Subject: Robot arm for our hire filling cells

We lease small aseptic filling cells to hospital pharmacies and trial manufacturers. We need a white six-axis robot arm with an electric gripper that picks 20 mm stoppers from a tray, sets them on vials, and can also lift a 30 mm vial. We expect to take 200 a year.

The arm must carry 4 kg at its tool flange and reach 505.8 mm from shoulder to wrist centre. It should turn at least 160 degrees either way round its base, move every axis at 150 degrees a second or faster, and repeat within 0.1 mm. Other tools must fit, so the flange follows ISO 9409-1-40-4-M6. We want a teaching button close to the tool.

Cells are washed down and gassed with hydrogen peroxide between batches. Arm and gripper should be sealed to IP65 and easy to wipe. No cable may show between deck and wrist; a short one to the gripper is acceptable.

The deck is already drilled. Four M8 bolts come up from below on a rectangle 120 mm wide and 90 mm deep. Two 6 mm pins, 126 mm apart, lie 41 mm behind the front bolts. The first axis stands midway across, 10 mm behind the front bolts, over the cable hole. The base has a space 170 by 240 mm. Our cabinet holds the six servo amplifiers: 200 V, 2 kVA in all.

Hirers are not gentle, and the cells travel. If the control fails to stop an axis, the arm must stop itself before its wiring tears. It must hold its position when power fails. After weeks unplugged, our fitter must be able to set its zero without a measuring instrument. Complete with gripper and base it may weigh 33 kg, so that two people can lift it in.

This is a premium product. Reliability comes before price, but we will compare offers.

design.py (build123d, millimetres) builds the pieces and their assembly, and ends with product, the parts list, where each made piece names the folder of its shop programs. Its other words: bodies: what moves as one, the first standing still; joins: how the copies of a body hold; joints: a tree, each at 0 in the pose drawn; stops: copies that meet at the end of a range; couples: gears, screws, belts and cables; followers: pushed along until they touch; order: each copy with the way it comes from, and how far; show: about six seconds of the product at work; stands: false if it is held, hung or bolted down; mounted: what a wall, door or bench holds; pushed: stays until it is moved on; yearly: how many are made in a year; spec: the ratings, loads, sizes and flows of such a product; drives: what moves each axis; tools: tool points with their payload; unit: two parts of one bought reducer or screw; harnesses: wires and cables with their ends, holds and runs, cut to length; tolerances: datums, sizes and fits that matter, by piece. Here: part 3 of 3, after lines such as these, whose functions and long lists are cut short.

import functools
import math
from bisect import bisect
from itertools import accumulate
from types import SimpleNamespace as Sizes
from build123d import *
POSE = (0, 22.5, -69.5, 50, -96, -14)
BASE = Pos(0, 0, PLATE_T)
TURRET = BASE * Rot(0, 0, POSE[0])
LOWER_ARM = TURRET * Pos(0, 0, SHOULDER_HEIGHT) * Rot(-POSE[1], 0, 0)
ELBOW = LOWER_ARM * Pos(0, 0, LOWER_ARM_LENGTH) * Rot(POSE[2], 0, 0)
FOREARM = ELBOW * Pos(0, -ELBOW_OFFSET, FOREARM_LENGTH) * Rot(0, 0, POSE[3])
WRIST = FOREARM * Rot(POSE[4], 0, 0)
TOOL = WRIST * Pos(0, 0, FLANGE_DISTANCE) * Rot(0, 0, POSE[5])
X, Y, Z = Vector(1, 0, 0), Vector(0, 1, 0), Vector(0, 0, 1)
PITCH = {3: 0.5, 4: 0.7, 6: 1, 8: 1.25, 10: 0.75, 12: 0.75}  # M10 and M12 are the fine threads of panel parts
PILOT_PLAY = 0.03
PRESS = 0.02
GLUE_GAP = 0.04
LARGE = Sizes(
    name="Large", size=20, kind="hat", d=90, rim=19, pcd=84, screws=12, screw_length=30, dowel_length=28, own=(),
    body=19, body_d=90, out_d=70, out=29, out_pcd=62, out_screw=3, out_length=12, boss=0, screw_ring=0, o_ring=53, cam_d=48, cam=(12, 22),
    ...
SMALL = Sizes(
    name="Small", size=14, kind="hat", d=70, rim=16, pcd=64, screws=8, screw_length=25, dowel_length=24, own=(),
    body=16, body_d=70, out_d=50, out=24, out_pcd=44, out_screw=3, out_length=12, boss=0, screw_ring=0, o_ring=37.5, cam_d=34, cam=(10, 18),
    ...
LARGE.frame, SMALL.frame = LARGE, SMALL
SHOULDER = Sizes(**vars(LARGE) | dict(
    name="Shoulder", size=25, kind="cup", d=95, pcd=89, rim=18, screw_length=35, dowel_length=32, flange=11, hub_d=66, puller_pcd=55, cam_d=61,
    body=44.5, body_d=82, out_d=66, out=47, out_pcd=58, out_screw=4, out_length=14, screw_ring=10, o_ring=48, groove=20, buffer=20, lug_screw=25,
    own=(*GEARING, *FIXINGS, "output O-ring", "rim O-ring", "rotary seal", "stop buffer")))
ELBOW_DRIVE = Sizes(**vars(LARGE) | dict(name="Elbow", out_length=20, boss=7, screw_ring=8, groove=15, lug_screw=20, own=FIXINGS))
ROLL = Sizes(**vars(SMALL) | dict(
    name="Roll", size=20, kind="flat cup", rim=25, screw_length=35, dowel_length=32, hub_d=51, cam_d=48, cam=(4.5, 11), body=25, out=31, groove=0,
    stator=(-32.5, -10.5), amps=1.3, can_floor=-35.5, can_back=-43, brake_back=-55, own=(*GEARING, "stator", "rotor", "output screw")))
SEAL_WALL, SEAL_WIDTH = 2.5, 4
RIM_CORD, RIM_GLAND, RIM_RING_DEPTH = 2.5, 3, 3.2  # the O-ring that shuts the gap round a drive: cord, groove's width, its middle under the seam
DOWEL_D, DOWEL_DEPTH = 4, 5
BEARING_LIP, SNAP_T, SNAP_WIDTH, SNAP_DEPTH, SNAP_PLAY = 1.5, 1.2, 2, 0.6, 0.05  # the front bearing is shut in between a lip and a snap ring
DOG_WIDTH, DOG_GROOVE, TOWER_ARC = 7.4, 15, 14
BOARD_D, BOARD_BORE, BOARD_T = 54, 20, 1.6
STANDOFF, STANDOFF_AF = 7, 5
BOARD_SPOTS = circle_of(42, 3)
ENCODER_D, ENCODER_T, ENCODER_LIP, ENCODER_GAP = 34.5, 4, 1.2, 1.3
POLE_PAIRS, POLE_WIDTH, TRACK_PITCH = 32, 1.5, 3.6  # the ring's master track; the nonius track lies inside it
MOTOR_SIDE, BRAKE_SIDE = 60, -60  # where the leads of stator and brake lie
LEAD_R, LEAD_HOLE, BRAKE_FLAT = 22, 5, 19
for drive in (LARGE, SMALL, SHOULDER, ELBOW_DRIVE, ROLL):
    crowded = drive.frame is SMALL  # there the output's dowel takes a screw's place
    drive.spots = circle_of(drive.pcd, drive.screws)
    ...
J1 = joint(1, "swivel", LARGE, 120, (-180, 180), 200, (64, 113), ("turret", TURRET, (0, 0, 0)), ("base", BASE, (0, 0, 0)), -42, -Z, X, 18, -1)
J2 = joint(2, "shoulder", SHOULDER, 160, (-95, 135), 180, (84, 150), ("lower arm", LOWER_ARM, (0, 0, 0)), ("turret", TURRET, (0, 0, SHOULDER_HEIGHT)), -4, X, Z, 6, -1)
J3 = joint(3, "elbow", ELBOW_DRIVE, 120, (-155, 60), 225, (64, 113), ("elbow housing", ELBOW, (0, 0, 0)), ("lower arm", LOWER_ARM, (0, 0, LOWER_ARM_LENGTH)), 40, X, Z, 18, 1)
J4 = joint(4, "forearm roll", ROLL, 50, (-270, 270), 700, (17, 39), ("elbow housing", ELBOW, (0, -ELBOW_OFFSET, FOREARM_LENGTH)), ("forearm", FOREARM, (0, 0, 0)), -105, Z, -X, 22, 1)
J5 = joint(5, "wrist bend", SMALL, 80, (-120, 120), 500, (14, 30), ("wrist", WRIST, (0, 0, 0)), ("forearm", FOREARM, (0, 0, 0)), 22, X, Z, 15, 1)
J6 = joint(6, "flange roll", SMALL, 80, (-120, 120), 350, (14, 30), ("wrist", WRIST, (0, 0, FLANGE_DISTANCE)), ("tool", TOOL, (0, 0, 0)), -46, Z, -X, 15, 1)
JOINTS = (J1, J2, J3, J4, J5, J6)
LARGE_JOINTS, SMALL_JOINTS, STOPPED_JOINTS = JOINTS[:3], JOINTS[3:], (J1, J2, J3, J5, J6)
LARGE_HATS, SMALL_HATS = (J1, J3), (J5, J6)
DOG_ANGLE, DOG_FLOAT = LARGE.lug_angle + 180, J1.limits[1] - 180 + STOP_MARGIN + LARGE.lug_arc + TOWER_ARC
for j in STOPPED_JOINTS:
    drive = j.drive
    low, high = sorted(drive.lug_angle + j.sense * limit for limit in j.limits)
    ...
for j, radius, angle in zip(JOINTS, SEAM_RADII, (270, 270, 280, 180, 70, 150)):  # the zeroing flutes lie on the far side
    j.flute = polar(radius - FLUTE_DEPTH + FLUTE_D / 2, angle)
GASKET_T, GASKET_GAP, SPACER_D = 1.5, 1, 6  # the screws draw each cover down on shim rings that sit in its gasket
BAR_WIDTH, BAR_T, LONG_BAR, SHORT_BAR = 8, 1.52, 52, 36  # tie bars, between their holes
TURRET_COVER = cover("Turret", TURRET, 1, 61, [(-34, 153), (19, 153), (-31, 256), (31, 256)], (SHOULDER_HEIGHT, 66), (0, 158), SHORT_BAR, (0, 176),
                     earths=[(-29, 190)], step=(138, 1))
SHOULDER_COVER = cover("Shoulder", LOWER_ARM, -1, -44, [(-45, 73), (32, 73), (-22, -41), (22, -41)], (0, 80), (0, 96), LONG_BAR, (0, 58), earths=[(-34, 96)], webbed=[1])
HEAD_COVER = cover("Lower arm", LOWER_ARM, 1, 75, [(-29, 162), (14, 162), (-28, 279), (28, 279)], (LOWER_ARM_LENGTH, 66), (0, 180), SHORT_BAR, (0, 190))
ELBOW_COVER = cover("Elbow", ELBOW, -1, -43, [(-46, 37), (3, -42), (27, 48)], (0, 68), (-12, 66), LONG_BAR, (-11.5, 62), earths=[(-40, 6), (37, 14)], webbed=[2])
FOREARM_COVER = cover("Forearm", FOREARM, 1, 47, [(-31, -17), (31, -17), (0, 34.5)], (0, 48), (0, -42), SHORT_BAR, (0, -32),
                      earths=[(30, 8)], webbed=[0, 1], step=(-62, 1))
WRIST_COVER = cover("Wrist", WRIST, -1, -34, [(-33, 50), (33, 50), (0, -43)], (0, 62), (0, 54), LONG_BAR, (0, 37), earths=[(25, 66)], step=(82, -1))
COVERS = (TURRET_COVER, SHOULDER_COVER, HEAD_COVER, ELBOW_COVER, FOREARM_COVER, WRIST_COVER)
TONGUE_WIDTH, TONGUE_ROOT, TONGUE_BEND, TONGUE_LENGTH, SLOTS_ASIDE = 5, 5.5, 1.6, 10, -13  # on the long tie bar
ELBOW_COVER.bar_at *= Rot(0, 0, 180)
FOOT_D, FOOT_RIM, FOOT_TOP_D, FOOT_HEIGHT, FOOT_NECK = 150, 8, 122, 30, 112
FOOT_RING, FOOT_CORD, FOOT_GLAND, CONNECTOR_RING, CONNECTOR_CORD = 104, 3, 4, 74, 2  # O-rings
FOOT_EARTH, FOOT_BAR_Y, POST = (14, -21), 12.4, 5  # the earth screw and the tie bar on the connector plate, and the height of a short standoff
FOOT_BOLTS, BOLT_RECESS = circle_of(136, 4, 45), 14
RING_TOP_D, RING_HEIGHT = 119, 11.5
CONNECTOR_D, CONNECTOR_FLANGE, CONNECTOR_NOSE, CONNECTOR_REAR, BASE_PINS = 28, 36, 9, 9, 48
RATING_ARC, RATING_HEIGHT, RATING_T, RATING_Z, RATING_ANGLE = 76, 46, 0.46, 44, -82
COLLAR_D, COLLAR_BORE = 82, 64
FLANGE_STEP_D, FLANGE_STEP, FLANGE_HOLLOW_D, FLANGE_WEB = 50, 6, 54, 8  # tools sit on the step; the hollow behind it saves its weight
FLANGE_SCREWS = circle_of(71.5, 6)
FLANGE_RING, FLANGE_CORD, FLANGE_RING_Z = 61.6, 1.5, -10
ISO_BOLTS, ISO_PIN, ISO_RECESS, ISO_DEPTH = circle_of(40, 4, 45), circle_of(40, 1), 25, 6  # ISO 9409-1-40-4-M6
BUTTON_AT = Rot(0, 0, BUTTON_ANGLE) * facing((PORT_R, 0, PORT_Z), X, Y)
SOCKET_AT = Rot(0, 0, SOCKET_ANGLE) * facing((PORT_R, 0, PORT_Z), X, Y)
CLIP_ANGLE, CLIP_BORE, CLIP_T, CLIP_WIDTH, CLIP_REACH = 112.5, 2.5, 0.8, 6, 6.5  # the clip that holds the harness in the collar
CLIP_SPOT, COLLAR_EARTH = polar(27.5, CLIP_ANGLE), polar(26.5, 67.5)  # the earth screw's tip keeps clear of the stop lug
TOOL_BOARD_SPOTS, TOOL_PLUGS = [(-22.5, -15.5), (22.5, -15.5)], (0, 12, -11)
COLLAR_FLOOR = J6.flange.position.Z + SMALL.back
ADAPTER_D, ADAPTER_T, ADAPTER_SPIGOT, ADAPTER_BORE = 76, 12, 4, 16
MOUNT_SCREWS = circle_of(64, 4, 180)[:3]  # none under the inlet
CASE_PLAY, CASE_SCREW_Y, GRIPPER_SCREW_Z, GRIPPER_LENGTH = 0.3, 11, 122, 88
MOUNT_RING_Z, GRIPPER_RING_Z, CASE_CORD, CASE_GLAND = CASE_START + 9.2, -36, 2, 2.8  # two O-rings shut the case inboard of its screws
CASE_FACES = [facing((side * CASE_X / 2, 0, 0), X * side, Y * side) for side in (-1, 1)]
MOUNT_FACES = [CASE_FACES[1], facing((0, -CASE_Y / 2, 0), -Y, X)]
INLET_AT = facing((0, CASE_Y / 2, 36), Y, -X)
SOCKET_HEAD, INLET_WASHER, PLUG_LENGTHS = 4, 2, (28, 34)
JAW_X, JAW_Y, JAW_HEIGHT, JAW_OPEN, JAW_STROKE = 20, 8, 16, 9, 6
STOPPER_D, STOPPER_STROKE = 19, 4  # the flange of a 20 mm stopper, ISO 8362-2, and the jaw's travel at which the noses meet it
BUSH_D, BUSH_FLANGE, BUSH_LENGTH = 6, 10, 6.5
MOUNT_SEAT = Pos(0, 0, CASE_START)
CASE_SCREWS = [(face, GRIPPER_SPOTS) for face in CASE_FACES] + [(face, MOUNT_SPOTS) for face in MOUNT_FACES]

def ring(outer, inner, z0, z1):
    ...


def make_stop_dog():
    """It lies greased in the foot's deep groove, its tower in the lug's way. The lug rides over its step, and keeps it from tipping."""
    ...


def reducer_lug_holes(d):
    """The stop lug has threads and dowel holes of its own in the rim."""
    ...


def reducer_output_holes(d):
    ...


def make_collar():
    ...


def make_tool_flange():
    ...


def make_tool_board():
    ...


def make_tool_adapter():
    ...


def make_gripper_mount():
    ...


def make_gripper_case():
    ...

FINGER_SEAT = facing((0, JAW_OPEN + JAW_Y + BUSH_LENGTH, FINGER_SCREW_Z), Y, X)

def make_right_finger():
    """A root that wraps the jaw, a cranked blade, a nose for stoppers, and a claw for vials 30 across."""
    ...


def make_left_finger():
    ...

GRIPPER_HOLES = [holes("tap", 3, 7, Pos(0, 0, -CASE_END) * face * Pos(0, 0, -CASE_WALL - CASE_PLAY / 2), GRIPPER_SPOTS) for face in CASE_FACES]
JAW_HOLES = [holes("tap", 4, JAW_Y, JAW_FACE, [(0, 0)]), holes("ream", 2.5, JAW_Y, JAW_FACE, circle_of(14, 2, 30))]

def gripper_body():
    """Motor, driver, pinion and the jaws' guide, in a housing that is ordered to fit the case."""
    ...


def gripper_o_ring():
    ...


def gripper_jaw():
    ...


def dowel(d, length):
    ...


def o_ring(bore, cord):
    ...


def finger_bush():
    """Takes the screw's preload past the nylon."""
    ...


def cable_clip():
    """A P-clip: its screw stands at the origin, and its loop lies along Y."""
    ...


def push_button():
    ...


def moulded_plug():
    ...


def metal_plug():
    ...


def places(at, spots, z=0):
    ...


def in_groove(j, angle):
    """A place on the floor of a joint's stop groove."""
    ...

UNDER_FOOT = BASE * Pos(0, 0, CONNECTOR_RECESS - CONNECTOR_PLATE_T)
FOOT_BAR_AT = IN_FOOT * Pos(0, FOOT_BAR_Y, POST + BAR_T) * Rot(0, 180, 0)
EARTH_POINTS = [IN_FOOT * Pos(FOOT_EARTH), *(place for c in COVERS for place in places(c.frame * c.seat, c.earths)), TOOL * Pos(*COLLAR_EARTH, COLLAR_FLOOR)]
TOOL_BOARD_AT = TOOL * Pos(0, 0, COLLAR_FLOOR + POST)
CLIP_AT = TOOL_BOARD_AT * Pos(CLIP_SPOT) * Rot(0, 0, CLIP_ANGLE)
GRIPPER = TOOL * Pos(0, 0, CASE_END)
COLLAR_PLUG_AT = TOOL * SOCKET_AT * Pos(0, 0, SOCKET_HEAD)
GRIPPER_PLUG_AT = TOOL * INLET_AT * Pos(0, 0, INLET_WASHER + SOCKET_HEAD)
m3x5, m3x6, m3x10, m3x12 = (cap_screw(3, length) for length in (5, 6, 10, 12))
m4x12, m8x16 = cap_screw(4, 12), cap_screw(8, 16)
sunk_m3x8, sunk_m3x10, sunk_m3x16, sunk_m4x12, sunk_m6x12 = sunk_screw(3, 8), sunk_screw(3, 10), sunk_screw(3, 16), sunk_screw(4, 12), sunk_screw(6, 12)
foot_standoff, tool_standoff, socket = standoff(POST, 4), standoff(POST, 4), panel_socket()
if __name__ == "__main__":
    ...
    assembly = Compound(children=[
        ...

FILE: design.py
        in_groove(J1, DOG_ANGLE) * make_stop_dog(),  # Stop dog-1

        TOOL * make_collar(),  # Collar-1
        TOOL * BUTTON_AT * push_button(),  # Push button-1
        TOOL * SOCKET_AT * socket,  # Tool socket-1
        TOOL_BOARD_AT * make_tool_board(),  # Tool board-1
        *[place * tool_standoff for place in places(TOOL, [*TOOL_BOARD_SPOTS, CLIP_SPOT], COLLAR_FLOOR)],  # Tool board standoff
        CLIP_AT * cable_clip(),  # Cable clip-1
        CLIP_AT * Pos(0, 0, 2 * CLIP_T) * m3x5,  # Clip screw-1
        *[place * m3x5 for place in places(TOOL_BOARD_AT, TOOL_BOARD_SPOTS, BOARD_T)],  # Tool board screw
        TOOL * make_tool_flange(),  # Tool flange-1
        TOOL * Pos(0, 0, FLANGE_RING_Z) * o_ring(FLANGE_RING, FLANGE_CORD),  # Flange O-ring-1
        *[place * sunk_m3x10 for place in places(TOOL, FLANGE_SCREWS, -0.09)],  # Flange screw
        TOOL * make_tool_adapter(),  # Tool adapter-1
        *[place * dowel(6, 12) for place in places(TOOL, ISO_PIN, FLANGE_STEP - 6.5)],  # Tool dowel
        *[place * sunk_m6x12 for place in places(TOOL, ISO_BOLTS, ADAPTER_T - 0.08)],  # Adapter screw
        TOOL * make_gripper_mount(),  # Gripper mount-1
        *[place * sunk_m4x12 for place in places(TOOL * MOUNT_SEAT, MOUNT_SCREWS, -0.07)],  # Mount screw
        TOOL * Pos(0, 0, MOUNT_RING_Z) * gripper_o_ring(),  # Gripper O-ring-2
        TOOL * make_gripper_case(),  # Gripper case-1
        *[place * sunk_m3x8 for face, spots in CASE_SCREWS for place in places(TOOL * face, spots, -0.09)],  # Case screw
        GRIPPER * gripper_body(),  # Gripper-1
        GRIPPER * Pos(0, 0, GRIPPER_RING_Z) * gripper_o_ring(),  # Gripper O-ring-1
        GRIPPER * gripper_jaw(),  # Right jaw-1
        GRIPPER * Rot(0, 0, 180) * gripper_jaw(),  # Left jaw-1
        GRIPPER * make_right_finger(),  # Right finger-1
        GRIPPER * make_left_finger(),  # Left finger-1
        *[GRIPPER * Rot(0, 0, angle) * FINGER_SEAT * m4x12 for angle in (0, 180)],  # Finger screw
        *[GRIPPER * Rot(0, 0, angle) * FINGER_SEAT * finger_bush() for angle in (0, 180)],  # Finger bush
        TOOL * INLET_AT * ring(21, 10.2, 0, INLET_WASHER),  # Socket washer-1
        TOOL * INLET_AT * Pos(0, 0, INLET_WASHER) * socket,  # Tool socket-2
        COLLAR_PLUG_AT * moulded_plug(),  # Collar plug-1
        GRIPPER_PLUG_AT * metal_plug(),  # Gripper plug-1
    ])


# ---------------------------------------------------------------- the product: names, places and directions
def point(at, *xyz):
    return [round(v, 4) for v in (at * Pos(*xyz)).position]


def way(at, *xyz):
    return [round(v, 7) for v in ((at * Pos(*xyz)).position - at.position).normalized()]


def run_of(name, count, first=1):
    return [f"{name}-{first + k}" for k in range(count)]


def size_of(j, name):
    return (j.drive if name in j.drive.own else j.drive.frame).name


def some(j, name):
    """A joint's copies of a piece that its size of drive shares."""
    def count(k):
        d, stopped = k.drive, int(k in STOPPED_JOINTS)
        return {"reducer screw": d.screws, "output screw": len(d.out_spots), "screw ring": int(d.screw_ring > 0), "standoff": len(BOARD_SPOTS), "bearing inner ring": 2, "bearing outer ring": 2,
                "stop lug": stopped, "lug screw": stopped * len(d.lug_spots), "lug dowel": 2 * stopped, "stop buffer": 2 * stopped}.get(name, 1)

    return run_of(f"{size_of(j, name)} {name}", count(j), 1 + sum(count(k) for k in JOINTS[:j.number - 1] if size_of(k, name) == size_of(j, name)))


def one(j, name):
    return some(j, name)[0]


def all_of(j, *names):
    return [copy for name in names for copy in some(j, name)]


def put(copies, at=None, side=1, travel=40):
    """A step of the order: the copies come along a place's Z."""
    step = {"put": [copies] if isinstance(copies, str) else copies}
    return step if at is None else {**step, "from": way(at, 0, 0, side), "travel": travel}


def thread(male, d, z0, z1, pitch=None):
    return {"male": male, "d": d, "pitch": pitch or PITCH[d], "from": [0, 0, z0], "to": [0, 0, z1]}


def tapped(patterns):
    return [{"male": False, "d": h.d, "pitch": PITCH[h.d], "from": point(h.face, *spot, 0), "to": point(h.face, *spot, -h.depth)} for h in patterns if h.kind == "tap" for spot in h.spots]


for j, motor_link, output_link in zip(JOINTS, ("Turret", "Lower arm", "Elbow housing", "Elbow housing", "Wrist housing", "Wrist housing"), ("Foot", "Turret", "Lower arm", "Forearm", "Forearm", "Collar")):
    j.motor_link, j.output_link, j.board = motor_link + "-1", output_link + "-1", "End encoder board-1" if j is J6 else f"Encoder board-{j.number}"
    j.pin = f"Output dowel-{j.number}"
    j.screws = run_of("Neck screw", len(ROLL.out_spots)) if j is J4 else some(j, "output screw")
NECK_PLUGS = run_of("Neck plug", len(J4.screws))
for k, c in enumerate(COVERS):
    c.screws = run_of("Cover screw", len(c.spots), 1 + sum(len(before.spots) for before in COVERS[:k]))
    c.shims = [screw.replace("screw", "shim") for screw in c.screws]
    c.tie_bar, c.bar_screws = f"{'Long' if c.bar == LONG_BAR else 'Short'} tie bar-{k // 2 + 1}", run_of("Tie bar screw", 2, 2 * k + 1)
    c.strips = [f"{c.name} step gasket-1"] * bool(c.step)
    c.earthed = [1 + sum(len(before.earths) for before in COVERS[:k]) + i for i in range(len(c.earths))]
EARTH_SCREWS = ["Foot earth screw-1", *run_of("Earth screw", len(EARTH_POINTS) - 1)]
EARTH_WASHERS = run_of("Earth lock washer", len(EARTH_POINTS))

# ---------------------------------------------------------------- pieces
WHITE = "#f1f2ef paint"
CAST, WROUGHT, STAINLESS = "aluminium A356", "aluminium 6061-T6", "stainless steel 316"


def made(material, finish, *names):
    return {name: {"folder": name.lower().replace(" ", "_"), "material": material, "finish": finish} for name in names}


def unit(name, grams, finish="steel", material="steel", **more):
    return {"bought": name, "grams": grams, "finish": finish, "material": material, **more}


def frame_pieces(d, brake, bearing, brake_grams, disc_grams, bearing_grams):
    """What all drives of one frame share."""
    ball_bearing = "ball bearing {}, {} x {} x {}, sealed on both sides".format(bearing, *d.bearing)
    parts = {
        "brake": unit(brake, brake_grams, "blackened steel"), "brake disc": unit(brake, disc_grams),
        "bearing inner ring": unit(ball_bearing, bearing_grams / 2), "bearing outer ring": unit(ball_bearing, bearing_grams / 2),
        "wave washer": unit(f"bearing preload wave washer {d.bearing[1]} mm, free height 2.2, fitted 1, {3 * d.bearing[0]} N", 1),
        "snap ring": unit(f"snap ring for bores, SB {d.bearing[1]} x {SNAP_T}", 1.5, "blackened steel", flexible=True),
        "encoder ring": unit(f"absolute encoder nonius magnet ring {ENCODER_D} x {d.ring_seat}, {POLE_PAIRS} and {POLE_PAIRS - 1} pole pairs", 15, "blackened steel"),
        "standoff": unit(f"hex standoff M3 x {STANDOFF}, stud {d.stud}", 2, threads=[thread(True, 3, 0, -d.stud), thread(False, 3, STANDOFF, 1)]),
        **{name: unit("radial lip seal {} x {} x {}, FKM".format(*size), 1.5, "black rubber", "rubber FKM") for name, size in (("shaft seal", d.shaft_seal), ("motor seal", d.motor_seal))},
        "lug dowel": hard_dowel(*d.lug_dowel)}
    return {**{f"{d.name} {name}": part for name, part in parts.items()}, **made("PA6", "white plastic", f"{d.name} sleeve guide")}


def rim_pieces(d):
    """What goes with a reducer's diameter. The buffers are 55 Shore D."""
    return {f"{d.name} rotary seal": unit(f"double-lip rotary seal {d.d} x {d.d + 5} x {SEAL_WIDTH}, FKM", 4, "grey rubber", "rubber FKM"),
            f"{d.name} rim O-ring": fkm_ring(d.d, RIM_CORD), f"{d.name} output O-ring": fkm_ring(d.o_ring, 1), **made("TPU", "yellow rubber", f"{d.name} stop buffer")}


def fixing_pieces(d):
    return {f"{d.name} output screw": {"bought": f"ISO4762 M{d.out_screw}x{d.out_length}"}, f"{d.name} lug screw": {"bought": f"ISO4762 M3x{d.lug_screw}"},
            **made("alloy steel 42CrMo4", "blackened steel", f"{d.name} stop lug")}


def gearing_pieces(d, ratio, case_grams, cam_grams, output_grams):
    """A reducer comes with its wave generator loose."""
    reducer = f"hollow strain wave reducer, size {d.size}, {d.kind} type, {ratio}:1, with crossed-roller bearing, rim nickel-plated"
    parts = {d.case: unit(reducer, case_grams, threads=tapped(reducer_lug_holes(d))), "wave generator": unit(reducer, cam_grams),
             d.output: unit(reducer, output_grams, threads=tapped(reducer_output_holes(d))),
             "reducer screw": {"bought": f"ISO4762 M3x{d.screw_length}"}, "dowel": {"bought": f"ISO2338 {DOWEL_D}x{d.dowel_length}"}}
    return {**{f"{d.name} {name}": part for name, part in parts.items()},
            **made("steel C45", "nickel", f"{d.name} motor housing"), **made("steel C45", "blackened steel", f"{d.name} bearing plate"),
            **made("alloy steel 42CrMo4", "steel", f"{d.name} motor shaft"), **made("acetal (POM)", "white plastic", f"{d.name} cable sleeve")}


def hard_dowel(d, length):
    return unit(f"hardened dowel pin ISO 8734 {d} x {length}", round(0.006 * d * d * length, 1))


def motor_pieces(d, rating, stator_grams, rotor_grams):
    motor = f"frameless AC servo motor {d.stator_d} x {d.stator[1] - d.stator[0]}, 200 V {rating}"
    return {f"{d.name} stator": unit(motor, stator_grams, "copper"), f"{d.name} rotor": unit(motor, rotor_grams)}


def fkm_ring(bore, cord):
    return {"bought": f"ORING {bore}x{cord}", "material": "rubber FKM"}


# These are A4-80 stainless, the screws inside the joints class 12.9. All but the earth screws, which have lock washers, come with a thread-locking patch.
STANDARD = {
    "Foot bolt": "ISO4762 M8x16", "Foot dowel": "ISO2338 6x18", "Earth screw": "ISO4762 M3x6", "Connector plate screw": "ISO4762 M3x12", "Connector screw": "ISO4762 M3x6",
    "Cover screw": "ISO4762 M3x10", "Tie bar screw": "ISO4762 M3x6", "Board screw": "ISO4762 M3x6", "Foot earth screw": "ISO4762 M3x5", "Foot tie bar screw": "ISO4762 M3x5", "Clip screw": "ISO4762 M3x5",
    "Tool board screw": "ISO4762 M3x5", "Flange screw": "ISO10642 M3x10", "Tool dowel": "ISO2338 6x12", "Adapter screw": "ISO10642 M6x12",
    "Neck screw": "ISO10642 M3x16", "Mount screw": "ISO10642 M4x12", "Case screw": "ISO10642 M3x8", "Finger screw": "ISO4762 M4x12"}
GRIPPER_UNIT = "parallel gripper with servo motor, rack and pinion, 24 V 0.6 A, 140 N, 6 mm a jaw, with driver and encoder"
PIECES = {
    **made(CAST, WHITE, "Turret", "Lower arm", "Elbow housing", "Forearm", "Wrist housing", *(f"{c.name} cover" for c in COVERS)),  # heat-treated to T6 before milling
    **made("foam", "#c9cbca rubber", *(f"{c.name} gasket" for c in COVERS), *(f"{c.name} step gasket" for c in COVERS if c.step)),  # closed-cell silicone sponge
    **made("rubber EPDM", "black rubber", "Deck gasket"),
    **made("stainless spring steel 301", "stainless steel", "Shoulder screw ring", "Elbow screw ring"),
    **made("alloy steel 42CrMo4", "blackened steel", "Stop dog"),
    **made(STAINLESS, "stainless steel", "Adapter plate", "Connector plate", "Tool flange", "Tool adapter"),
    **made(STAINLESS, WHITE, "Foot"),
    **made("stainless steel 304", "black paint", "Long tie bar", "Short tie bar"),  # the coat is nylon powder, against chafing
    **made(WROUGHT, "#6c70d6 anodised aluminium", "Base ring"),
    **made("aluminium 5052-H32", "#a4a8a6 paint", "Rating plate"),
    **made(WROUGHT, "#a3a6ab anodised aluminium", "Collar"),
    **made(WROUGHT, WHITE, "Gripper mount"),
    **made("aluminium 6063-T6", WHITE, "Gripper case"),
    **made("PA12", "#17191d plastic", "Right finger", "Left finger"),
    **made("FR4", "green plastic", "Encoder board", "End encoder board", "Tool board"),
    **frame_pieces(LARGE, "spring-applied holding brake 24 V 7 W, 1.3 N m", "6805-2RS", 165, 25, 22),
    **frame_pieces(SMALL, "spring-applied holding brake 24 V 5 W, 0.6 N m", "6803-2RS", 115, 22, 8),
    **gearing_pieces(LARGE, J1.ratio, 360, 110, 420), **gearing_pieces(SHOULDER, J2.ratio, 850, 200, 320),
    **gearing_pieces(SMALL, J5.ratio, 235, 45, 190), **gearing_pieces(ROLL, J4.ratio, 330, 80, 190),
    **motor_pieces(LARGE, "300 W, 0.7 N m", 300, 105), **motor_pieces(SMALL, "100 W, 0.3 N m", 135, 43), **motor_pieces(ROLL, "150 W, 0.5 N m", 185, 60),
    **rim_pieces(LARGE), **rim_pieces(SHOULDER), **rim_pieces(SMALL),
    **fixing_pieces(LARGE), **fixing_pieces(SHOULDER), **fixing_pieces(ELBOW_DRIVE), **fixing_pieces(SMALL),
    "Output dowel": hard_dowel(3, 10),
    **{name: {"bought": size, "finish": "stainless steel"} for name, size in STANDARD.items()},
    "Foot O-ring": fkm_ring(FOOT_RING, FOOT_CORD),
    "Connector plate O-ring": fkm_ring(CONNECTOR_RING, CONNECTOR_CORD),
    "Flange O-ring": fkm_ring(FLANGE_RING, FLANGE_CORD),
    "Gripper O-ring": unit(f"O-ring moulded square, 41.2 x 41.2 x {CASE_CORD}, FKM", 1, "black rubber", "rubber FKM"),
    "Cover shim": unit(f"shim ring DIN 988 3 x {SPACER_D} x {GASKET_GAP}", 0.2, "stainless steel", "stainless steel"),
    "Earth lock washer": unit("serrated lock washer DIN 6798 A 3.2", 0.1, "stainless steel", "stainless steel"),
    "Neck plug": unit("ribbed sealing plug for a 7.5 bore", 0.2, "white rubber", "silicone"),
    "Finger bush": unit(f"flanged compression limiter M4 x {BUSH_LENGTH}", 1, "stainless steel", "stainless steel"),
    "Base connector": unit(f"sealed hybrid push-pull connector, {BASE_PINS} pins in a 400 V 5 A power chamber and a screened signal chamber, leading earth, square flange with its gasket", 45, "nickel", "aluminium"),
    **{name: unit(f"hex standoff M3 x {POST}, stud {stud}", 1, threads=[thread(True, 3, 0, -stud), thread(False, 3, POST, 1)]) for name, stud in (("Foot standoff", 4), ("Tool board standoff", 4))},
    "Cable clip": unit(f"nylon P-clip for a bundle of {CLIP_BORE}, M3", 0.2, "white plastic", "PA6"),
    "Push button": unit("sealed push button M12, IP67, 24 V 0.1 A, with leads", 9, "stainless steel", "stainless steel", threads=[thread(True, 12, 0, -10)]),
    "Tool socket": unit("M8 panel connector, 4 pins, IP67, with leads", 7, "stainless steel", "stainless steel", threads=[thread(True, 10, 0, -10), thread(False, 8, SOCKET_HEAD, SOCKET_HEAD - 7, 1)]),
    "Socket washer": unit("sealing washer 10 x 21 x 2", 1, "black plastic", "PA6"),
    "Collar plug": unit("M8 moulded cable plug, 4 pins", 7, "#3f8a5c plastic", "PBT", threads=[thread(True, 8, 0, -6, 1)]),
    "Gripper plug": unit("M8 metal cable plug, 4 pins", 18, "stainless steel", "stainless steel", threads=[thread(True, 8, 0, -6, 1)]),

    "Gripper": unit(GRIPPER_UNIT, 290, "dark grey paint", "aluminium", threads=tapped(GRIPPER_HOLES)),
    **{f"{side} jaw": unit(GRIPPER_UNIT, 35, threads=tapped(JAW_HOLES)) for side in ("Right", "Left")},
}


# ---------------------------------------------------------------- bodies and joins
def motor_side(j):
    return [*all_of(j, "motor housing", "bearing plate", "stator", "wave washer", "snap ring", "motor seal", "brake", j.drive.case, "dowel", "rim O-ring", "bearing outer ring", "standoff",
                    "sleeve guide", "reducer screw", "stop lug", "lug dowel", "lug screw"), j.board, *run_of("Board screw", 3, 3 * j.number - 2)]


def output_side(j):
    return [*all_of(j, j.drive.output, "output O-ring", "shaft seal", "rotary seal", "cable sleeve", "screw ring", "stop buffer"), j.pin, *j.screws]


def rotor_side(j):
    return all_of(j, "motor shaft", "rotor", "brake disc", "encoder ring", "wave generator", "bearing inner ring")


def closed_by(*covers):
    return [copy for c in covers for copy in (f"{c.name} cover-1", f"{c.name} gasket-1", *c.strips, *c.screws, *c.shims, c.tie_bar, *c.bar_screws,
                                              *(copies[k] for copies in (EARTH_SCREWS, EARTH_WASHERS) for k in c.earthed))]


BODIES = {
    "base": ["Adapter plate-1", "Foot-1", *output_side(J1)],
    "turret": ["Turret-1", "Rating plate-1", *motor_side(J1), *output_side(J2), *closed_by(TURRET_COVER)],
    "lower arm": ["Lower arm-1", *motor_side(J2), *output_side(J3), *closed_by(SHOULDER_COVER, HEAD_COVER)],
    "elbow housing": ["Elbow housing-1", *motor_side(J3), *motor_side(J4), *closed_by(ELBOW_COVER)],
    "forearm": ["Forearm-1", *NECK_PLUGS, *output_side(J4), *output_side(J5), *closed_by(FOREARM_COVER)],
    "wrist": ["Wrist housing-1", *motor_side(J5), *motor_side(J6), *closed_by(WRIST_COVER)],
    "tool": ["Collar-1", *output_side(J6), "Push button-1", *run_of("Tool socket", 2), "Tool board-1", *run_of("Tool board standoff", 3), *run_of("Tool board screw", 2),
             "Cable clip-1", "Clip screw-1", EARTH_SCREWS[-1], EARTH_WASHERS[-1],
             "Tool flange-1", "Flange O-ring-1", *run_of("Flange screw", 6), "Tool adapter-1", "Tool dowel-1", *run_of("Adapter screw", 4), "Gripper mount-1", *run_of("Mount screw", 3),
             "Gripper case-1", *run_of("Case screw", 8), "Gripper-1", *run_of("Gripper O-ring", 2), "Socket washer-1", "Collar plug-1", "Gripper plug-1"],
    "right finger": ["Right jaw-1", "Right finger-1", "Finger bush-1", "Finger screw-1"],
    "left finger": ["Left jaw-1", "Left finger-1", "Finger bush-2", "Finger screw-2"],
    **{f"{j.name} rotor": rotor_side(j) for j in JOINTS},
    "stop dog": ["Stop dog-1"],
}


def drive_joins(j):
    housing, shaft, plate = (one(j, name) for name in ("motor housing", "motor shaft", "bearing plate"))
    return [[one(j, "stator"), housing, "glue"], [one(j, "rotor"), shaft, "glue"], [one(j, "encoder ring"), shaft, "glue"], [plate, housing, "press"],
            [one(j, "dowel"), j.motor_link, "press"], [one(j, "shaft seal"), one(j, j.drive.output), "press"], [one(j, "motor seal"), plate, "press"],
            [one(j, "sleeve guide"), j.board, "glue"], [j.pin, j.output_link, "press"],
            *([copy, shaft, "press"] for copy in all_of(j, "brake disc", "wave generator", "bearing inner ring")),
            *([copy, j.output_link, "press"] for copy in all_of(j, "rotary seal", "cable sleeve")),
            *([copy, j.output_link, "glue"] for copy in some(j, "stop buffer"))]


# ---------------------------------------------------------------- order of assembly
def drive_steps(j):
    """Builds a drive on the bench. Front bearing, wave generator and brake hub are pressed on in the open, the shaft's other end on an anvil; the reducer's rings slide on last."""
    inner, outer = some(j, "bearing inner ring"), some(j, "bearing outer ring")
    shaft = [put(one(j, "motor shaft")), put(one(j, "rotor"), j.at, 1, 70), put([inner[0], outer[0]], j.at, -1)]
    steps = [put(one(j, "motor housing")), put(one(j, "stator"), j.at), put(one(j, "wave washer"), j.at, 1, 50), put(f"@{j.name} shaft", j.at, 1, 70),
             put(one(j, "bearing plate"), j.at, 1, 60), put([inner[1], outer[1]], j.at, 1, 60), *(put(one(j, name), j.at, 1, 60) for name in ("snap ring", "motor seal", "wave generator")),
             put([one(j, "brake"), one(j, "brake disc")], j.at, -1), put(some(j, "standoff"), j.at, -1),
             put(one(j, "encoder ring"), j.at, -1), put(j.board, j.at, -1), put(run_of("Board screw", 3, 3 * j.number - 2), j.at, -1), put(one(j, "sleeve guide"), j.at, -1),
             put(all_of(j, "flexspline", "circular spline"), j.at, 1, 60), put(one(j, "shaft seal"), j.at), put(one(j, "output O-ring"), j.at)]
    return [{"group": f"{j.name} shaft", "steps": shaft}, {"group": f"{j.name} drive", "steps": steps}]


def fit_drive(j):
    return [put(one(j, "dowel"), j.at), put(one(j, "rim O-ring"), j.at), put(f"@{j.name} drive", j.at, 1, 100),
            *(put(some(j, name), j.at, 1, 50) for name in ("reducer screw", "lug dowel", "stop lug", "lug screw") if some(j, name))]


def fit_mouth(j):
    return [put(copies, j.at, -1, 70) for copies in (some(j, "cable sleeve"), j.pin, some(j, "stop buffer"), some(j, "rotary seal")) if copies]


def fit_bars(*covers):
    return [put(copies, c.frame * c.seat) for c in covers for copies in (c.tie_bar, c.bar_screws)]


def fit_earths(*numbers):
    return [put(copies[k], EARTH_POINTS[k]) for k in numbers for copies in (EARTH_WASHERS, EARTH_SCREWS)]


def join_link(j, group, side):
    return [put(f"@{group}", j.at, side, 125), *(put(copies, j.at, 1, 60) for copies in (some(j, "screw ring"), j.screws) if copies)]


ORDER = [
    *(step for j in JOINTS for step in drive_steps(j)),
    {"group": "foot", "steps": [put("Foot-1"), put("Base ring-1", BASE), put("Stop dog-1", BASE), *fit_mouth(J1)]},
    {"group": "connector", "steps": [put("Connector plate-1"), put("Base connector-1", BASE, -1), put(run_of("Connector screw", 4), BASE, -1), *fit_earths(0),
                                     put(run_of("Foot standoff", 2), BASE), put("Long tie bar-4", BASE), put(run_of("Foot tie bar screw", 2), BASE)]},
    {"group": "lower arm", "steps": [put("Lower arm-1"), *fit_drive(J2), *fit_mouth(J3), *fit_bars(SHOULDER_COVER, HEAD_COVER)]},
    {"group": "elbow", "steps": [put("Elbow housing-1"), *fit_drive(J3), *fit_drive(J4), *fit_bars(ELBOW_COVER)]},
    {"group": "forearm", "steps": [put("Forearm-1"), *fit_mouth(J4), *fit_bars(FOREARM_COVER)]},
    {"group": "wrist", "steps": [put("Wrist housing-1"), *fit_drive(J5), *fit_drive(J6), *fit_bars(WRIST_COVER)]},
    {"group": "collar", "steps": [put("Collar-1"), *fit_mouth(J6), put("Push button-1", TOOL * BUTTON_AT), put("Tool socket-1", TOOL * SOCKET_AT), put(run_of("Tool board standoff", 3), TOOL)]},
    {"group": "flange", "steps": [put("Tool flange-1"), put("Flange O-ring-1", TOOL, -1)]},
    {"group": "adapter", "steps": [put("Tool adapter-1"), put("Tool dowel-1", TOOL, -1)]},
    {"group": "mount", "steps": [put("Gripper mount-1"), put("Gripper O-ring-2", TOOL)]},
    {"group": "gripper", "steps": [
        put(["Gripper-1", "Right jaw-1", "Left jaw-1"]), put("Gripper O-ring-1", TOOL, -1, 90), put("Gripper case-1", TOOL, -1, 100),
        *(put(run_of("Case screw", 2, 2 * k + 1), TOOL * face) for k, face in enumerate(CASE_FACES)),
        put("Socket washer-1", TOOL * INLET_AT), put("Tool socket-2", TOOL * INLET_AT), put("@mount", TOOL, -1),
        *(put(run_of("Case screw", 2, 2 * k + 5), TOOL * face) for k, face in enumerate(MOUNT_FACES))]},
    {"group": "arm", "steps": [
        put("Turret-1"), put("Rating plate-1", TURRET * Rot(0, 0, RATING_ANGLE) * Rot(0, 90, 0)), *fit_drive(J1), *fit_mouth(J2), *fit_bars(TURRET_COVER),
        *join_link(J1, "foot", 1), put("Connector plate O-ring-1", BASE, -1), put("@connector", BASE, -1), put(run_of("Connector plate screw", 4), BASE, -1),
        *join_link(J2, "lower arm", -1), *join_link(J3, "elbow", -1), *join_link(J4, "forearm", 1), put(NECK_PLUGS, J4.at),
        *fit_mouth(J5), *join_link(J5, "wrist", -1), *join_link(J6, "collar", 1),
        *fit_earths(*range(1, len(EARTH_POINTS))), put("Cable clip-1", TOOL), put("Clip screw-1", TOOL),
        put("Tool board-1", TOOL), put(run_of("Tool board screw", 2), TOOL), put("@flange", TOOL), put(run_of("Flange screw", 6), TOOL),
        *(put(copies, c.frame * c.seat, 1, 50) for c in COVERS for copies in (*c.strips, f"{c.name} gasket-1", c.shims, f"{c.name} cover-1", c.screws))]},
    put("Adapter plate-1"), put("Deck gasket-1", BASE, -1), put("Foot O-ring-1", BASE), put(run_of("Foot dowel", 2), BASE), put("@arm", BASE),
    *({"put": [bolt], "path": [[0, 0, 30], [2 * x, 2 * y, 0]]} for bolt, (x, y) in zip(run_of("Foot bolt", 4), FOOT_BOLTS)),
    put("@adapter", TOOL), put(run_of("Adapter screw", 4), TOOL), put("@gripper", TOOL),
    put(run_of("Mount screw", 3), TOOL, 1, 170),
    *(put(copy, GRIPPER * FINGER_SEAT) for copy in BODIES["right finger"][1:]),
    *(put(copy, GRIPPER * FINGER_SEAT, -1) for copy in BODIES["left finger"][1:]),
    put("Collar plug-1", COLLAR_PLUG_AT), put("Gripper plug-1", GRIPPER_PLUG_AT),
]


# ---------------------------------------------------------------- wiring
# The cabinet (200 to 230 V, 2 kVA) is left out. Its rails come through 42 pins of the base connector:
#   U, V, W       six servo amplifiers, 200 V: 1.6 A (2.9 at peak torque) on joints 1 to 3, 1.3 A (2.9) on 4, 0.8 A (1.7) on 5 and 6;
#                 to a latched 250 V plug on each stator's leads. No phase touches a board
#   PE            to a screw in the bare metal of foot, each link and collar, by ring terminals sized for two wires; the motor housings are bolted to their links
#   +5V, GND      0.5 A for the six encoders, which answer in turn on the screened RS-485 pair BUS_A, BUS_B; into J1 of each board, and on from J2.
#                 The cabinet earths the screen, and the last board ends the pair with 120 ohm
#   VBAT          3.6 V from the battery box outside the isolator, for the turn counters; a capacitor on each board bridges some hours without it
#   BRAKE_24V     a pair for each coil, 0.3 A, from six relays: the pendant releases one axis at a time; to J1, on by the brake's leads
#   +24V, 0V      0.7 A for the gripper and the teach button, with two outputs and one input; to the tool board, which fuses it
# The stop buttons on pendant and panel open the cabinet's two contactors and the brake relays: the motors go dead and the springs apply the brakes.
MOTOR_NETS = ("U", "V", "W")
BUS_NETS, BRAKE_NETS = ("BUS_A", "BUS_B", "SCREEN", "+5V", "GND", "VBAT"), ("BRAKE_24V", "BRAKE_RETURN")
TOOL_NETS = ("+24V", "0V", "OPEN", "CLOSE", "BUTTON")
GRIPPER_NETS = ("TOOL_24V", "OPEN", "0V", "CLOSE")
MOTOR_COLOURS, BRAKE_COLOURS, BRAKE_AMPS = ("red", "white", "black"), ("brown", "blue"), 0.3
GRIPPER_CORES = (("brown", 0.6), ("white", 0.01), ("blue", 0.6), ("black", 0.01))
BUS_CORES, BUS_WIRES = (("green", 0.05), ("yellow", 0.05), ("screen", 0)), ((26, "orange", 0.08), (26, "grey", 0.08), (28, "violet", 0.001))  # the wires' amps are for one board
TOOL_WIRES = ((26, "brown", 0.7), (26, "blue", 0.7), (28, "white", 0.01), (28, "black", 0.01), (28, "grey", 0.01))


def ptfe(gauge, colour):
    """Fine-stranded torsion wire; signals have the same insulation as the phases beside them."""
    return f"AWG{gauge} {colour} flex PTFE 600 V"


def on_tongue(copy, bar, radius):
    """A bundle of this radius, tied to a long tie bar's tongue."""
    return {"tie": copy, "at": point(bar, 0, -TONGUE_ROOT - TONGUE_BEND - BAR_T - radius, -TONGUE_LENGTH / 2), "along": way(bar, 0, 0, -1)}


def across_bar(c, radius, side=1):
    """A bundle of this radius, tied across the outer (1) or inner side of the bar behind a cover."""
    bar = c.frame * c.bar_at
    return {"tie": c.tie_bar, "at": point(bar, SLOTS_ASIDE * (c.bar == LONG_BAR), 0, BAR_T / 2 + side * (BAR_T / 2 + radius)), "along": way(bar, 0, 1, 0)}


def behind(c, radius):
    return on_tongue(c.tie_bar, c.frame * c.bar_at, radius)


def led(frame, *spots):
    return [point(frame, *spot) for spot in spots]


def through(j):
    """Both ends of a joint's sleeve, the one nearer the base first."""
    return led(j.at, (0, 0, j.drive.back - 3), (0, 0, j.drive.sleeve_end))[::-1 if j in (J4, J6) else 1]


# Where plug pairs lie behind the covers: the link, its frame, the place, the way to the base, and the housing
PAIRS = {"motor1": ("turret", TURRET, (59, -7.5, 158), (0.8, 0, 1), "Nano-Fit 2x2"), "bus1": ("turret", TURRET, (61, 4, 158), (0.8, 0, 1), "DF11 14"),
         "motor2": ("lower arm", LOWER_ARM, (-68, -20, 40), (0, 0, 1), "Nano-Fit 2x2"),
         "motor3": ("elbow housing", ELBOW, (-51, -26, 30), (0, 0, 1), "Nano-Fit 2x2"), "motor4": ("elbow housing", ELBOW, (-33, -24, 46), (-1, 0, 0), "Nano-Fit 2x2"),
         "wrist motors": ("elbow housing", ELBOW, (-53, -15, 74), (0, 1, 0), "Micro-Fit 2x3"), "wrist lines": ("elbow housing", ELBOW, (-49, -15, 84), (0, 1, 0), "DF11 10"),
         "motor5": ("wrist", WRIST, (-52, -20, 30), (0, 0, 1), "Nano-Fit 2x2"), "motor6": ("wrist", WRIST, (-33, -14, 57), (-1, 0, 0), "Nano-Fit 2x2")}


def half(name, mate, side=1):
    """The half of a plug pair that is nearer the base (1), or the other."""
    body, frame, spot, out, housing = PAIRS[name]
    return {"by": housing, "body": body, "at": point(frame, *spot), "out": way(frame, *(Vector(out) * side)), "row": way(frame, *(X if out[1] else Y)),
            "mates": mate, "keyed": "coded housings"}


def earth(k, *out):
    at = EARTH_POINTS[k]
    return {f"earth{k}": {"on": EARTH_SCREWS[k], "by": "ring M3", "at": point(at, 0, 0, 0), "out": way(at, *out, 0), "row": way(at, 0, 0, 1), "after": EARTH_SCREWS[k]}}


def drive_ends(*joints):
    """Each joint's motor plug, and the plugs by which the bus enters and leaves its board."""
    sockets = [(f"{end}{j.number}", j.board, ref) for j in joints if j is not J1 for end, ref in (("in", "J1"), ("out", "J2"))[:1 if j is J6 else 2]]
    return {**{f"motor{j.number}": half(f"motor{j.number}", f"Stator {j.number}.far") for j in joints},
            **{end: {"board": board, "ref": ref, "keyed": "numbered sleeves"} for end, board, ref in sockets}}


def pins(end, first=1):
    """An end's pins, one after the other."""
    return (f"{end}.{pin}" for pin in range(first, BASE_PINS + 1))


def phases(j, start, end):
    return [[f"{net}{j.number}", next(start), next(end), ptfe(24, colour), j.drive.amps] for net, colour in zip(MOTOR_NETS, MOTOR_COLOURS)]


def brake_pair(j, start, end, to_board=True):
    return [[f"{net}_{j.number}" + f">{net}" * to_board, next(start), next(end), ptfe(26, colour), BRAKE_AMPS] for net, colour in zip(BRAKE_NETS, BRAKE_COLOURS)]


def tool_lines(start, end):
    return [[net, next(start), next(end), ptfe(gauge, colour), amps] for net, (gauge, colour, amps) in zip(TOOL_NETS, TOOL_WIRES)]


def earth_chain(*ends):
    return [["PE", f"{a}.1", f"{b}.1", ptfe(20, "green-yellow")] for a, b in zip(ends, ends[1:])]


def harness(name, after, ends, holds, runs, wires, bus):
    """bus: its stretches, as the pins at both ends and the number of boards that they feed."""
    cables = []
    for start, end, boards in bus:
        cores = [(net, next(start).split("."), next(end).split("."), core) for net, core in zip(BUS_NETS, BUS_CORES)]
        cables.append({"kind": "2x0.05 screened twisted pair robot cable, 600 V", "d": 1.7, "from": cores[0][1][0], "to": cores[0][2][0],
                       "cores": [[net, a[1], b[1], *core] for net, a, b, core in cores]})
        wires += [[net, next(start), next(end), ptfe(gauge, colour), round(amps * boards, 3)] for net, (gauge, colour, amps) in zip(BUS_NETS[3:], BUS_WIRES)]
    return {"name": name, "after": after, "ends": ends, "holds": holds, "runs": runs, "wires": wires, "cables": cables}


def arm_harness():
    """From the foot to the elbow. Its loose wires are tied at both sides of each joint and twist along the axis; all its plugs pass the sleeves."""
    ends = {"base": {"on": "Connector plate-1", "drawn": "Base connector-1", "by": f"push-pull {BASE_PINS}", "at": point(UNDER_FOOT, 0, 0, CONNECTOR_REAR), "out": [0, 0, 1]},
            **drive_ends(J1, J2, J3, J4), "bus1": half("bus1", "Swivel lead.bus1"), **{name: half(name, f"Wrist.{name}") for name in ("wrist motors", "wrist lines")},
            **earth(0, -1, 0.2), **earth(1, 0.5, -1), **earth(2, 1, 0.6), **earth(4, -0.3, -1)}
    del ends["out4"]
    holds = {"foot": on_tongue("Long tie bar-4", FOOT_BAR_AT, 3.8), "turret": across_bar(TURRET_COVER, 3.9, -1), "shoulder": behind(SHOULDER_COVER, 3.7),
             "head": across_bar(HEAD_COVER, 3.3, -1), "elbow": across_bar(ELBOW_COVER, 3.6)}
    runs = [["base", 10, "foot"], ["foot", 196, *through(J1), *led(TURRET, (14, 0, 141), (44, 0, 156)), "turret"],
            ["turret", 284, *led(TURRET, (63, 0, 198), (65, 0, 218)), *through(J2), *led(LOWER_ARM, (-77, 0, 16), (-66, 0, 56)), "shoulder"],
            {"via": ["shoulder", 184, *led(LOWER_ARM, (-23, -3, 88), (-8, -8, 118), (22, -11, 137), (56, -8, 165)), "head"], "cover": "braid"},
            ["head", 250, *led(LOWER_ARM, (78, 0, 215), (77, 0, 237)), *through(J3), *led(ELBOW, (-56, 0, 14), (-54, 2, 38)), "elbow"]]
    branches = {"foot": {"earth0": 40}, "turret": {"earth1": 40, "motor1": (52, *led(TURRET, (63, -6, 190), (66, -10, 176))), "bus1": (80, *led(TURRET, (63, 4, 196), (65, 22, 194), (66, 14, 176)))},
                "shoulder": {"earth2": 45, "motor2": 60, "in2": 110, "out2": 90},
                "elbow": {"earth4": 70, "motor3": 55, "in3": 105, "out3": 60, "motor4": 48, "in4": 76, "wrist motors": 20, "wrist lines": 30}}
    base, swivel, motors, lines = pins("base", 2), pins("bus1"), pins("wrist motors"), pins("wrist lines")
    wires = earth_chain("base", "earth0", "earth1", "earth2", "earth4")
    for j in JOINTS:
        wires += phases(j, base, motors if j in SMALL_HATS else pins(f"motor{j.number}"))
    for j, end in zip(JOINTS, (swivel, pins("in2"), pins("in3"), pins("in4"), lines, lines)):
        wires += brake_pair(j, base, end, j in (J2, J3, J4))
    wires += tool_lines(base, lines)
    bus = [(base, swivel, 6), (swivel, pins("in2", 3), 5), (pins("out2"), pins("in3", 3), 4), (pins("out3"), pins("in4", 3), 3)]
    return harness("Arm", "Tool board screw-1", ends, holds, runs + branch_runs(branches), wires, bus)


def wrist_harness():
    """From the elbow to the collar."""
    ends = {**{name: half(name, f"Arm.{name}", -1) for name in ("wrist motors", "wrist lines")}, "out4": drive_ends(J4)["out4"], **drive_ends(J5, J6),
            "tool": {"board": "Tool board-1", "ref": "J1"}, **earth(3, 0.2, -1), **earth(5, -0.3, -1), **earth(6, -1, 0.5), **earth(7, *(-v for v in COLLAR_EARTH))}
    holds = {"barrel": behind(ELBOW_COVER, 2.8), "forearm": across_bar(FOREARM_COVER, 2.7), "wrist": behind(WRIST_COVER, 3.2),
             "collar": {"by": "Cable clip-1", "at": point(CLIP_AT, -CLIP_REACH, 0, CLIP_BORE / 2 + CLIP_T), "along": way(CLIP_AT, 0, 1, 0)}}
    runs = [["barrel", 235, *led(ELBOW, (-10, -18, 53)), *through(J4), *led(FOREARM, (10, 0, -76), (29, 0, -67), (42, 0, -48)), "forearm"],
            ["forearm", 200, *led(FOREARM, (51, 0, -9)), *through(J5), *led(WRIST, (-56, 0, 13), (-51, 0, 39)), "wrist"],
            ["wrist", 164, *led(WRIST, (-7, 0, 53)), *through(J6), *led(TOOL, (-7, 2, -21), (-16, 10, -20)), "collar"]]
    branches = {"barrel": {"earth3": 56, "wrist motors": 42, "wrist lines": 50, "out4": (88, *led(ELBOW, (-55, -19, 47), (-44, -29, 43), (-20, -29, 45)))}, "forearm": {"earth5": 45},
                "wrist": {"earth6": 32, "motor5": 48, "in5": (108, *led(WRIST, (-14, 9, 51), (-27, 18, 50), (-50, 14, 42), (-56, 10, 24))), "out5": 65, "motor6": 42, "in6": 30},
                "collar": {"earth7": 34, "tool": 48}}
    for j in SMALL_HATS:  # too wide for the small sleeves: these two housings go on behind the wrist's cover
        ends[f"in{j.number}"]["fitted_in_place"] = True
    motors, lines = pins("wrist motors"), pins("wrist lines")
    wires = earth_chain("earth3", "earth5", "earth6") + [["PE", "earth6.1", "earth7.1", ptfe(24, "green-yellow")]]
    for j in SMALL_HATS:
        wires += phases(j, motors, pins(f"motor{j.number}")) + brake_pair(j, lines, pins(f"in{j.number}"))
    wires += tool_lines(lines, pins("tool"))
    bus = [(pins("out4"), pins("in5", 3), 2), (pins("out5"), pins("in6", 3), 1)]
    return harness("Wrist", "Tool board screw-1", ends, holds, runs + branch_runs(branches), wires, bus)


def branch_runs(branches):
    """Each branch has its length, or its length and the points that it is led by."""
    return [[hold, *(via if isinstance(via, tuple) else [via]), end] for hold, ends in branches.items() for end, via in ends.items()]


def swivel_lead():
    """The swivel's board lies out of a hand's reach: this lead is plugged to it on the bench, and ends behind the turret's cover."""
    ends = {"bus1": half("bus1", "Arm.bus1", -1), "in1": {"board": J1.board, "ref": "J1"}, "out1": {"board": J1.board, "ref": "J2"}}
    plug, socket = pins("bus1"), pins("in1")
    return harness("Swivel lead", one(J1, "reducer screw"), ends, {}, branch_runs({"bus1": {"in1": 62, "out1": 64}}), brake_pair(J1, plug, socket), [(plug, socket, 6), (pins("out1"), plug, 5)])


def leads(name, after, copy, at, via, far, cores, **cover):
    """The wires that a unit comes with: they leave it against the place's Z."""
    near = {"on": copy, "by": "lead", "at": point(at, 0, 0, 0), "out": way(at, 0, 0, -1), "row": way(at, 0, -1, 0), "pitch": 1.1}
    return {"name": name, "after": after, "ends": {"unit": near, "far": far}, "runs": [{"via": ["unit", *via, "far"], **cover}],
            "wires": [[net, f"unit.{k + 1}", f"far.{k + 1}", size, amps] for k, (net, size, amps) in enumerate(cores)]}


def drive_leads(j, length):
    """The stator's leads pass a notch in the board and get their housing on the bench; the brake's are soldered to the board."""
    d, pad, stator = j.drive, j.drive.brake_back - STANDOFF, j.at * Rot(0, 0, MOTOR_SIDE)
    plug = half(f"motor{j.number}", f"{'Wrist' if j in SMALL_HATS else 'Arm'}.motor{j.number}", -1) | {"fitted_in_place": True}
    return [leads(f"Stator {j.number}", j.board, one(j, "stator"), stator * Pos(LEAD_R, 0, d.stator[0]), [length, point(stator, LEAD_R, 0, d.board)], plug,
                  [(f"{net}{j.number}", ptfe(24, colour), d.amps) for net, colour in zip(MOTOR_NETS, MOTOR_COLOURS)], cover="sleeve"),
            leads(f"Brake {j.number}", j.board, one(j, "brake"), j.at * Rot(0, 0, BRAKE_SIDE) * Pos(LEAD_R, 0, d.can_back - 2), [d.can_back - 1 - pad],
                  {"board": j.board, "ref": "J3", "out": way(j.at, 0, 0, 1)}, [(net, ptfe(26, colour), BRAKE_AMPS) for net, colour in zip(BRAKE_NETS, BRAKE_COLOURS)])]


SOCKET_LEADS = [(net, ptfe(26, colour), amps) for net, (colour, amps) in zip(GRIPPER_NETS, GRIPPER_CORES)]
GRIPPER_CABLE = {
    "name": "Gripper cable",
    "ends": {end: {"on": f"Tool socket-{k + 1}", "drawn": f"{end.title()} plug-1", "by": "M8 4", "at": point(at, 0, 0, PLUG_LENGTHS[k]), "out": way(at, 0, 0, 1)}
             for k, (end, at) in enumerate((("collar", COLLAR_PLUG_AT), ("gripper", GRIPPER_PLUG_AT)))},
    "runs": [{"via": ["collar", 252, *led(TOOL, (76, 62, -21), (66, 108, -20), (36, 148, -12), (8, 134, 12), (0, 100, 31)), "gripper"], "dressed": True}],
    "cables": [{"kind": "4x0.14 black PUR sensor cable", "d": 4, "from": "collar", "to": "gripper",
                "cores": [[net, str(k + 1), str(k + 1), *core] for k, (net, core) in enumerate(zip(GRIPPER_NETS, GRIPPER_CORES))]}]}
HARNESSES = [
    arm_harness(), wrist_harness(), swivel_lead(), *(lead for j, length in zip(JOINTS, (98, 66, 66, 70, 52, 62)) for lead in drive_leads(j, length)), GRIPPER_CABLE,
    leads("Button", "Tool board screw-1", "Push button-1", TOOL * BUTTON_AT * Pos(0, 0, -10), [30], {"board": "Tool board-1", "ref": "J3"},
          [("TOOL_24V", ptfe(28, "brown"), 0.01), ("CONTACT", ptfe(28, "grey"), 0.01)]),
    leads("Collar socket", "Tool board screw-1", "Tool socket-1", TOOL * SOCKET_AT * Pos(0, 0, -10), [32], {"board": "Tool board-1", "ref": "J2"}, SOCKET_LEADS),
    leads("Gripper socket", "Tool socket-2", "Tool socket-2", TOOL * INLET_AT * Pos(0, 0, INLET_WASHER - 10), [36],
          {"on": "Gripper-1", "by": "JST GH 4", "at": point(GRIPPER, 0, 0, -GRIPPER_LENGTH), "out": way(GRIPPER, 0, 0, -1), "row": way(GRIPPER, 1, 0, 0)}, SOCKET_LEADS)]

# ---------------------------------------------------------------- motion
LINKS = ("base", "turret", "lower arm", "elbow housing", "forearm", "wrist", "tool")
AXES = ((TURRET, Z), (LOWER_ARM, -X), (ELBOW, X), (FOREARM, Z), (WRIST, X), (TOOL, Z))
ARM_JOINTS = [{"name": j.name, "type": "hinge", "on": LINKS[k], "moves": LINKS[k + 1], "at": point(j.at, 0, 0, j.drive.rim / 2), "axis": way(AXES[k][0], *AXES[k][1]),
               "range": [limit - POSE[k] for limit in j.limits]} for k, j in enumerate(JOINTS)]
ROTOR_JOINTS = [{"name": f"{j.name} rotor", "type": "hinge", "on": j.motor_body, "moves": f"{j.name} rotor", "at": point(j.at, 0, 0, 0), "axis": way(j.at, 0, 0, 1)} for j in JOINTS]
JAW_JOINTS = [{"name": name, "type": "slide", "on": "tool", "moves": body, "at": point(GRIPPER, 0, 0, 0), "axis": way(GRIPPER, 0, side, 0), "range": [0, JAW_STROKE]}
              for name, body, side in (("grip", "right finger", -1), ("left jaw", "left finger", 1))]
DOG_JOINT = {"name": "stop dog", "type": "hinge", "on": "base", "moves": "stop dog", "at": point(J1.at, 0, 0, J1.groove_floor - DOG_GROOVE / 2), "axis": way(J1.at, 0, 0, 1),
             "range": [-DOG_FLOAT, DOG_FLOAT]}


def motor_turns(j):
    """For one turn of the joint: a hat's output follows the motor, a cup's runs against it."""
    return (j.ratio + 1 if j.drive.kind == "hat" else -j.ratio) * j.sense * (1 if j.output_body == LINKS[j.number] else -1)


def fits(*rounds, pin=()):
    """Sizes held closer than a lathe's usual, as (diameter, z, band); pin: a point in a dowel hole that is placed closely."""
    return {"features": [{"at": [0, d / 2, z], "size": band} for d, z, band in rounds] + [{"at": list(pin), "position": 0.03}] * bool(pin)}


def drive_fits(d):
    press = -d.plate_t / 2
    return {f"{d.name} motor housing": fits((d.plate_d, press, "H6"), (d.stator_d + GLUE_GAP, d.stator[0] + 5, "H7"), (d.bearing[1], d.can_floor - 3, "H7"), (d.can_d - PILOT_PLAY, d.can_floor, "h7")),
            f"{d.name} bearing plate": fits((d.plate_d + 2 * PRESS, press, "js6"), (d.bearing[1], d.snap - 2, "H7"), (d.hub_d - PILOT_PLAY, 1, "h7"))}


TOLERANCES = {
    **{piece: bands for d in (LARGE, SMALL, SHOULDER, ROLL) for piece, bands in drive_fits(d).items()},
    "Foot": fits((FOOT_NECK, FOOT_HEIGHT + RING_HEIGHT / 2, "js7")), "Base ring": fits((FOOT_NECK - 4 * PRESS, RING_HEIGHT / 2, "JS7")),
    "Collar": fits((COLLAR_BORE, FLANGE_RING_Z + 2.5, "H7")),
    "Tool flange": fits((ISO_RECESS, FLANGE_STEP - ISO_DEPTH / 2, "H7"), (FLANGE_STEP_D, FLANGE_STEP / 2, "h7"), (COLLAR_BORE - 2 * PILOT_PLAY, FLANGE_RING_Z + 2.5, "h7"),
                        pin=(*ISO_PIN[0], FLANGE_STEP - ISO_DEPTH / 2)),
    "Tool adapter": fits((ISO_RECESS - 2 * PILOT_PLAY, FLANGE_STEP - ADAPTER_SPIGOT / 2, "h7"), pin=(*ISO_PIN[0], (ADAPTER_T + FLANGE_STEP) / 2))}


def move(seconds, *angles):
    return {"move": {j.name: angle - drawn for j, angle, drawn in zip(JOINTS, angles, POSE)}, "seconds": seconds}


product = {
    "name": "Six-axis cleanroom robot arm with gripper",
    "yearly": 200,
    "pieces": PIECES,
    "bodies": BODIES,
    "joins": [["Base ring-1", "Foot-1", "press"], ["Rating plate-1", "Turret-1", "glue"], ["Tool dowel-1", "Tool adapter-1", "press"], *([plug, "Forearm-1", "press"] for plug in NECK_PLUGS),
              *([pin, "Adapter plate-1", "press"] for pin in run_of("Foot dowel", 2)), *(join for j in JOINTS for join in drive_joins(j)),
              ["Deck gasket-1", "Adapter plate-1", "glue"], *([c.strips[0], link, "glue"] for c, link in ((TURRET_COVER, "Turret-1"), (FOREARM_COVER, "Forearm-1"), (WRIST_COVER, "Wrist housing-1")))],
    "joints": [*ARM_JOINTS, *ROTOR_JOINTS, *JAW_JOINTS, DOG_JOINT],
    "stops": [*({"joint": name, "at": end, "between": [jaw_copy, "Gripper-1"]} for name, jaw_copy in (("grip", "Right jaw-1"), ("left jaw", "Left jaw-1")) for end in (0, JAW_STROKE)),
              *({"joint": "stop dog", "at": end, "between": ["Stop dog-1", buffer]} for end, buffer in zip(DOG_JOINT["range"], some(J1, "stop buffer")))],
    "followers": [{"joint": "stop dog", "between": ["Stop dog-1", one(J1, "stop lug")], "pushed": True}],
    "couples": [*({"follows": f"{j.name} rotor", "drive": j.name, "ratio": motor_turns(j), "between": [one(j, "wave generator"), one(j, j.drive.output)], "unit": True} for j in JOINTS),
                {"follows": "left jaw", "drive": "grip", "ratio": 1, "between": ["Left jaw-1", "Right jaw-1"], "unit": True}],
    "drives": [*({"joint": j.name, "by": [one(j, "stator"), one(j, "rotor")], "rated": j.torque[0], "peak": j.torque[1], "speed": j.speed, "brake": True} for j in JOINTS),
               {"joint": "grip", "by": ["Gripper-1", "Right jaw-1"], "rated": 140, "peak": 140, "speed": 30}],  # both jaws together
    "tools": [{"on": "Tool flange-1", "at": point(TOOL, 0, 0, FLANGE_STEP), "payload_kg": 4}],  # the arm's rating; the gripper itself is for stoppers and vials
    "tolerances": TOLERANCES,
    "harnesses": HARNESSES,
    "order": ORDER,
    "show": [move(1.2, 20, 15, -85, 0, -35, 90), move(0.7, 20, 30, -100, 0, -5, 90), {"move": {"grip": STOPPER_STROKE}, "seconds": 0.4}, move(0.7, 20, 0, -70, 0, -65, 90),
             move(1.5, -110, -10, -85, -35, -60, 115), move(0.7, -110, 12, -100, -35, -45, 115), {"move": {"grip": 0}, "seconds": 0.4}, move(1.6, *POSE)],
    "stands": False,
    "mounted": ["Adapter plate-1"],
    "spec": {"grams": 29200, "volts": 200, "watts": 2000, "ip": 65, "mates": [["Tool flange-1", "PCD 40"]]},
}
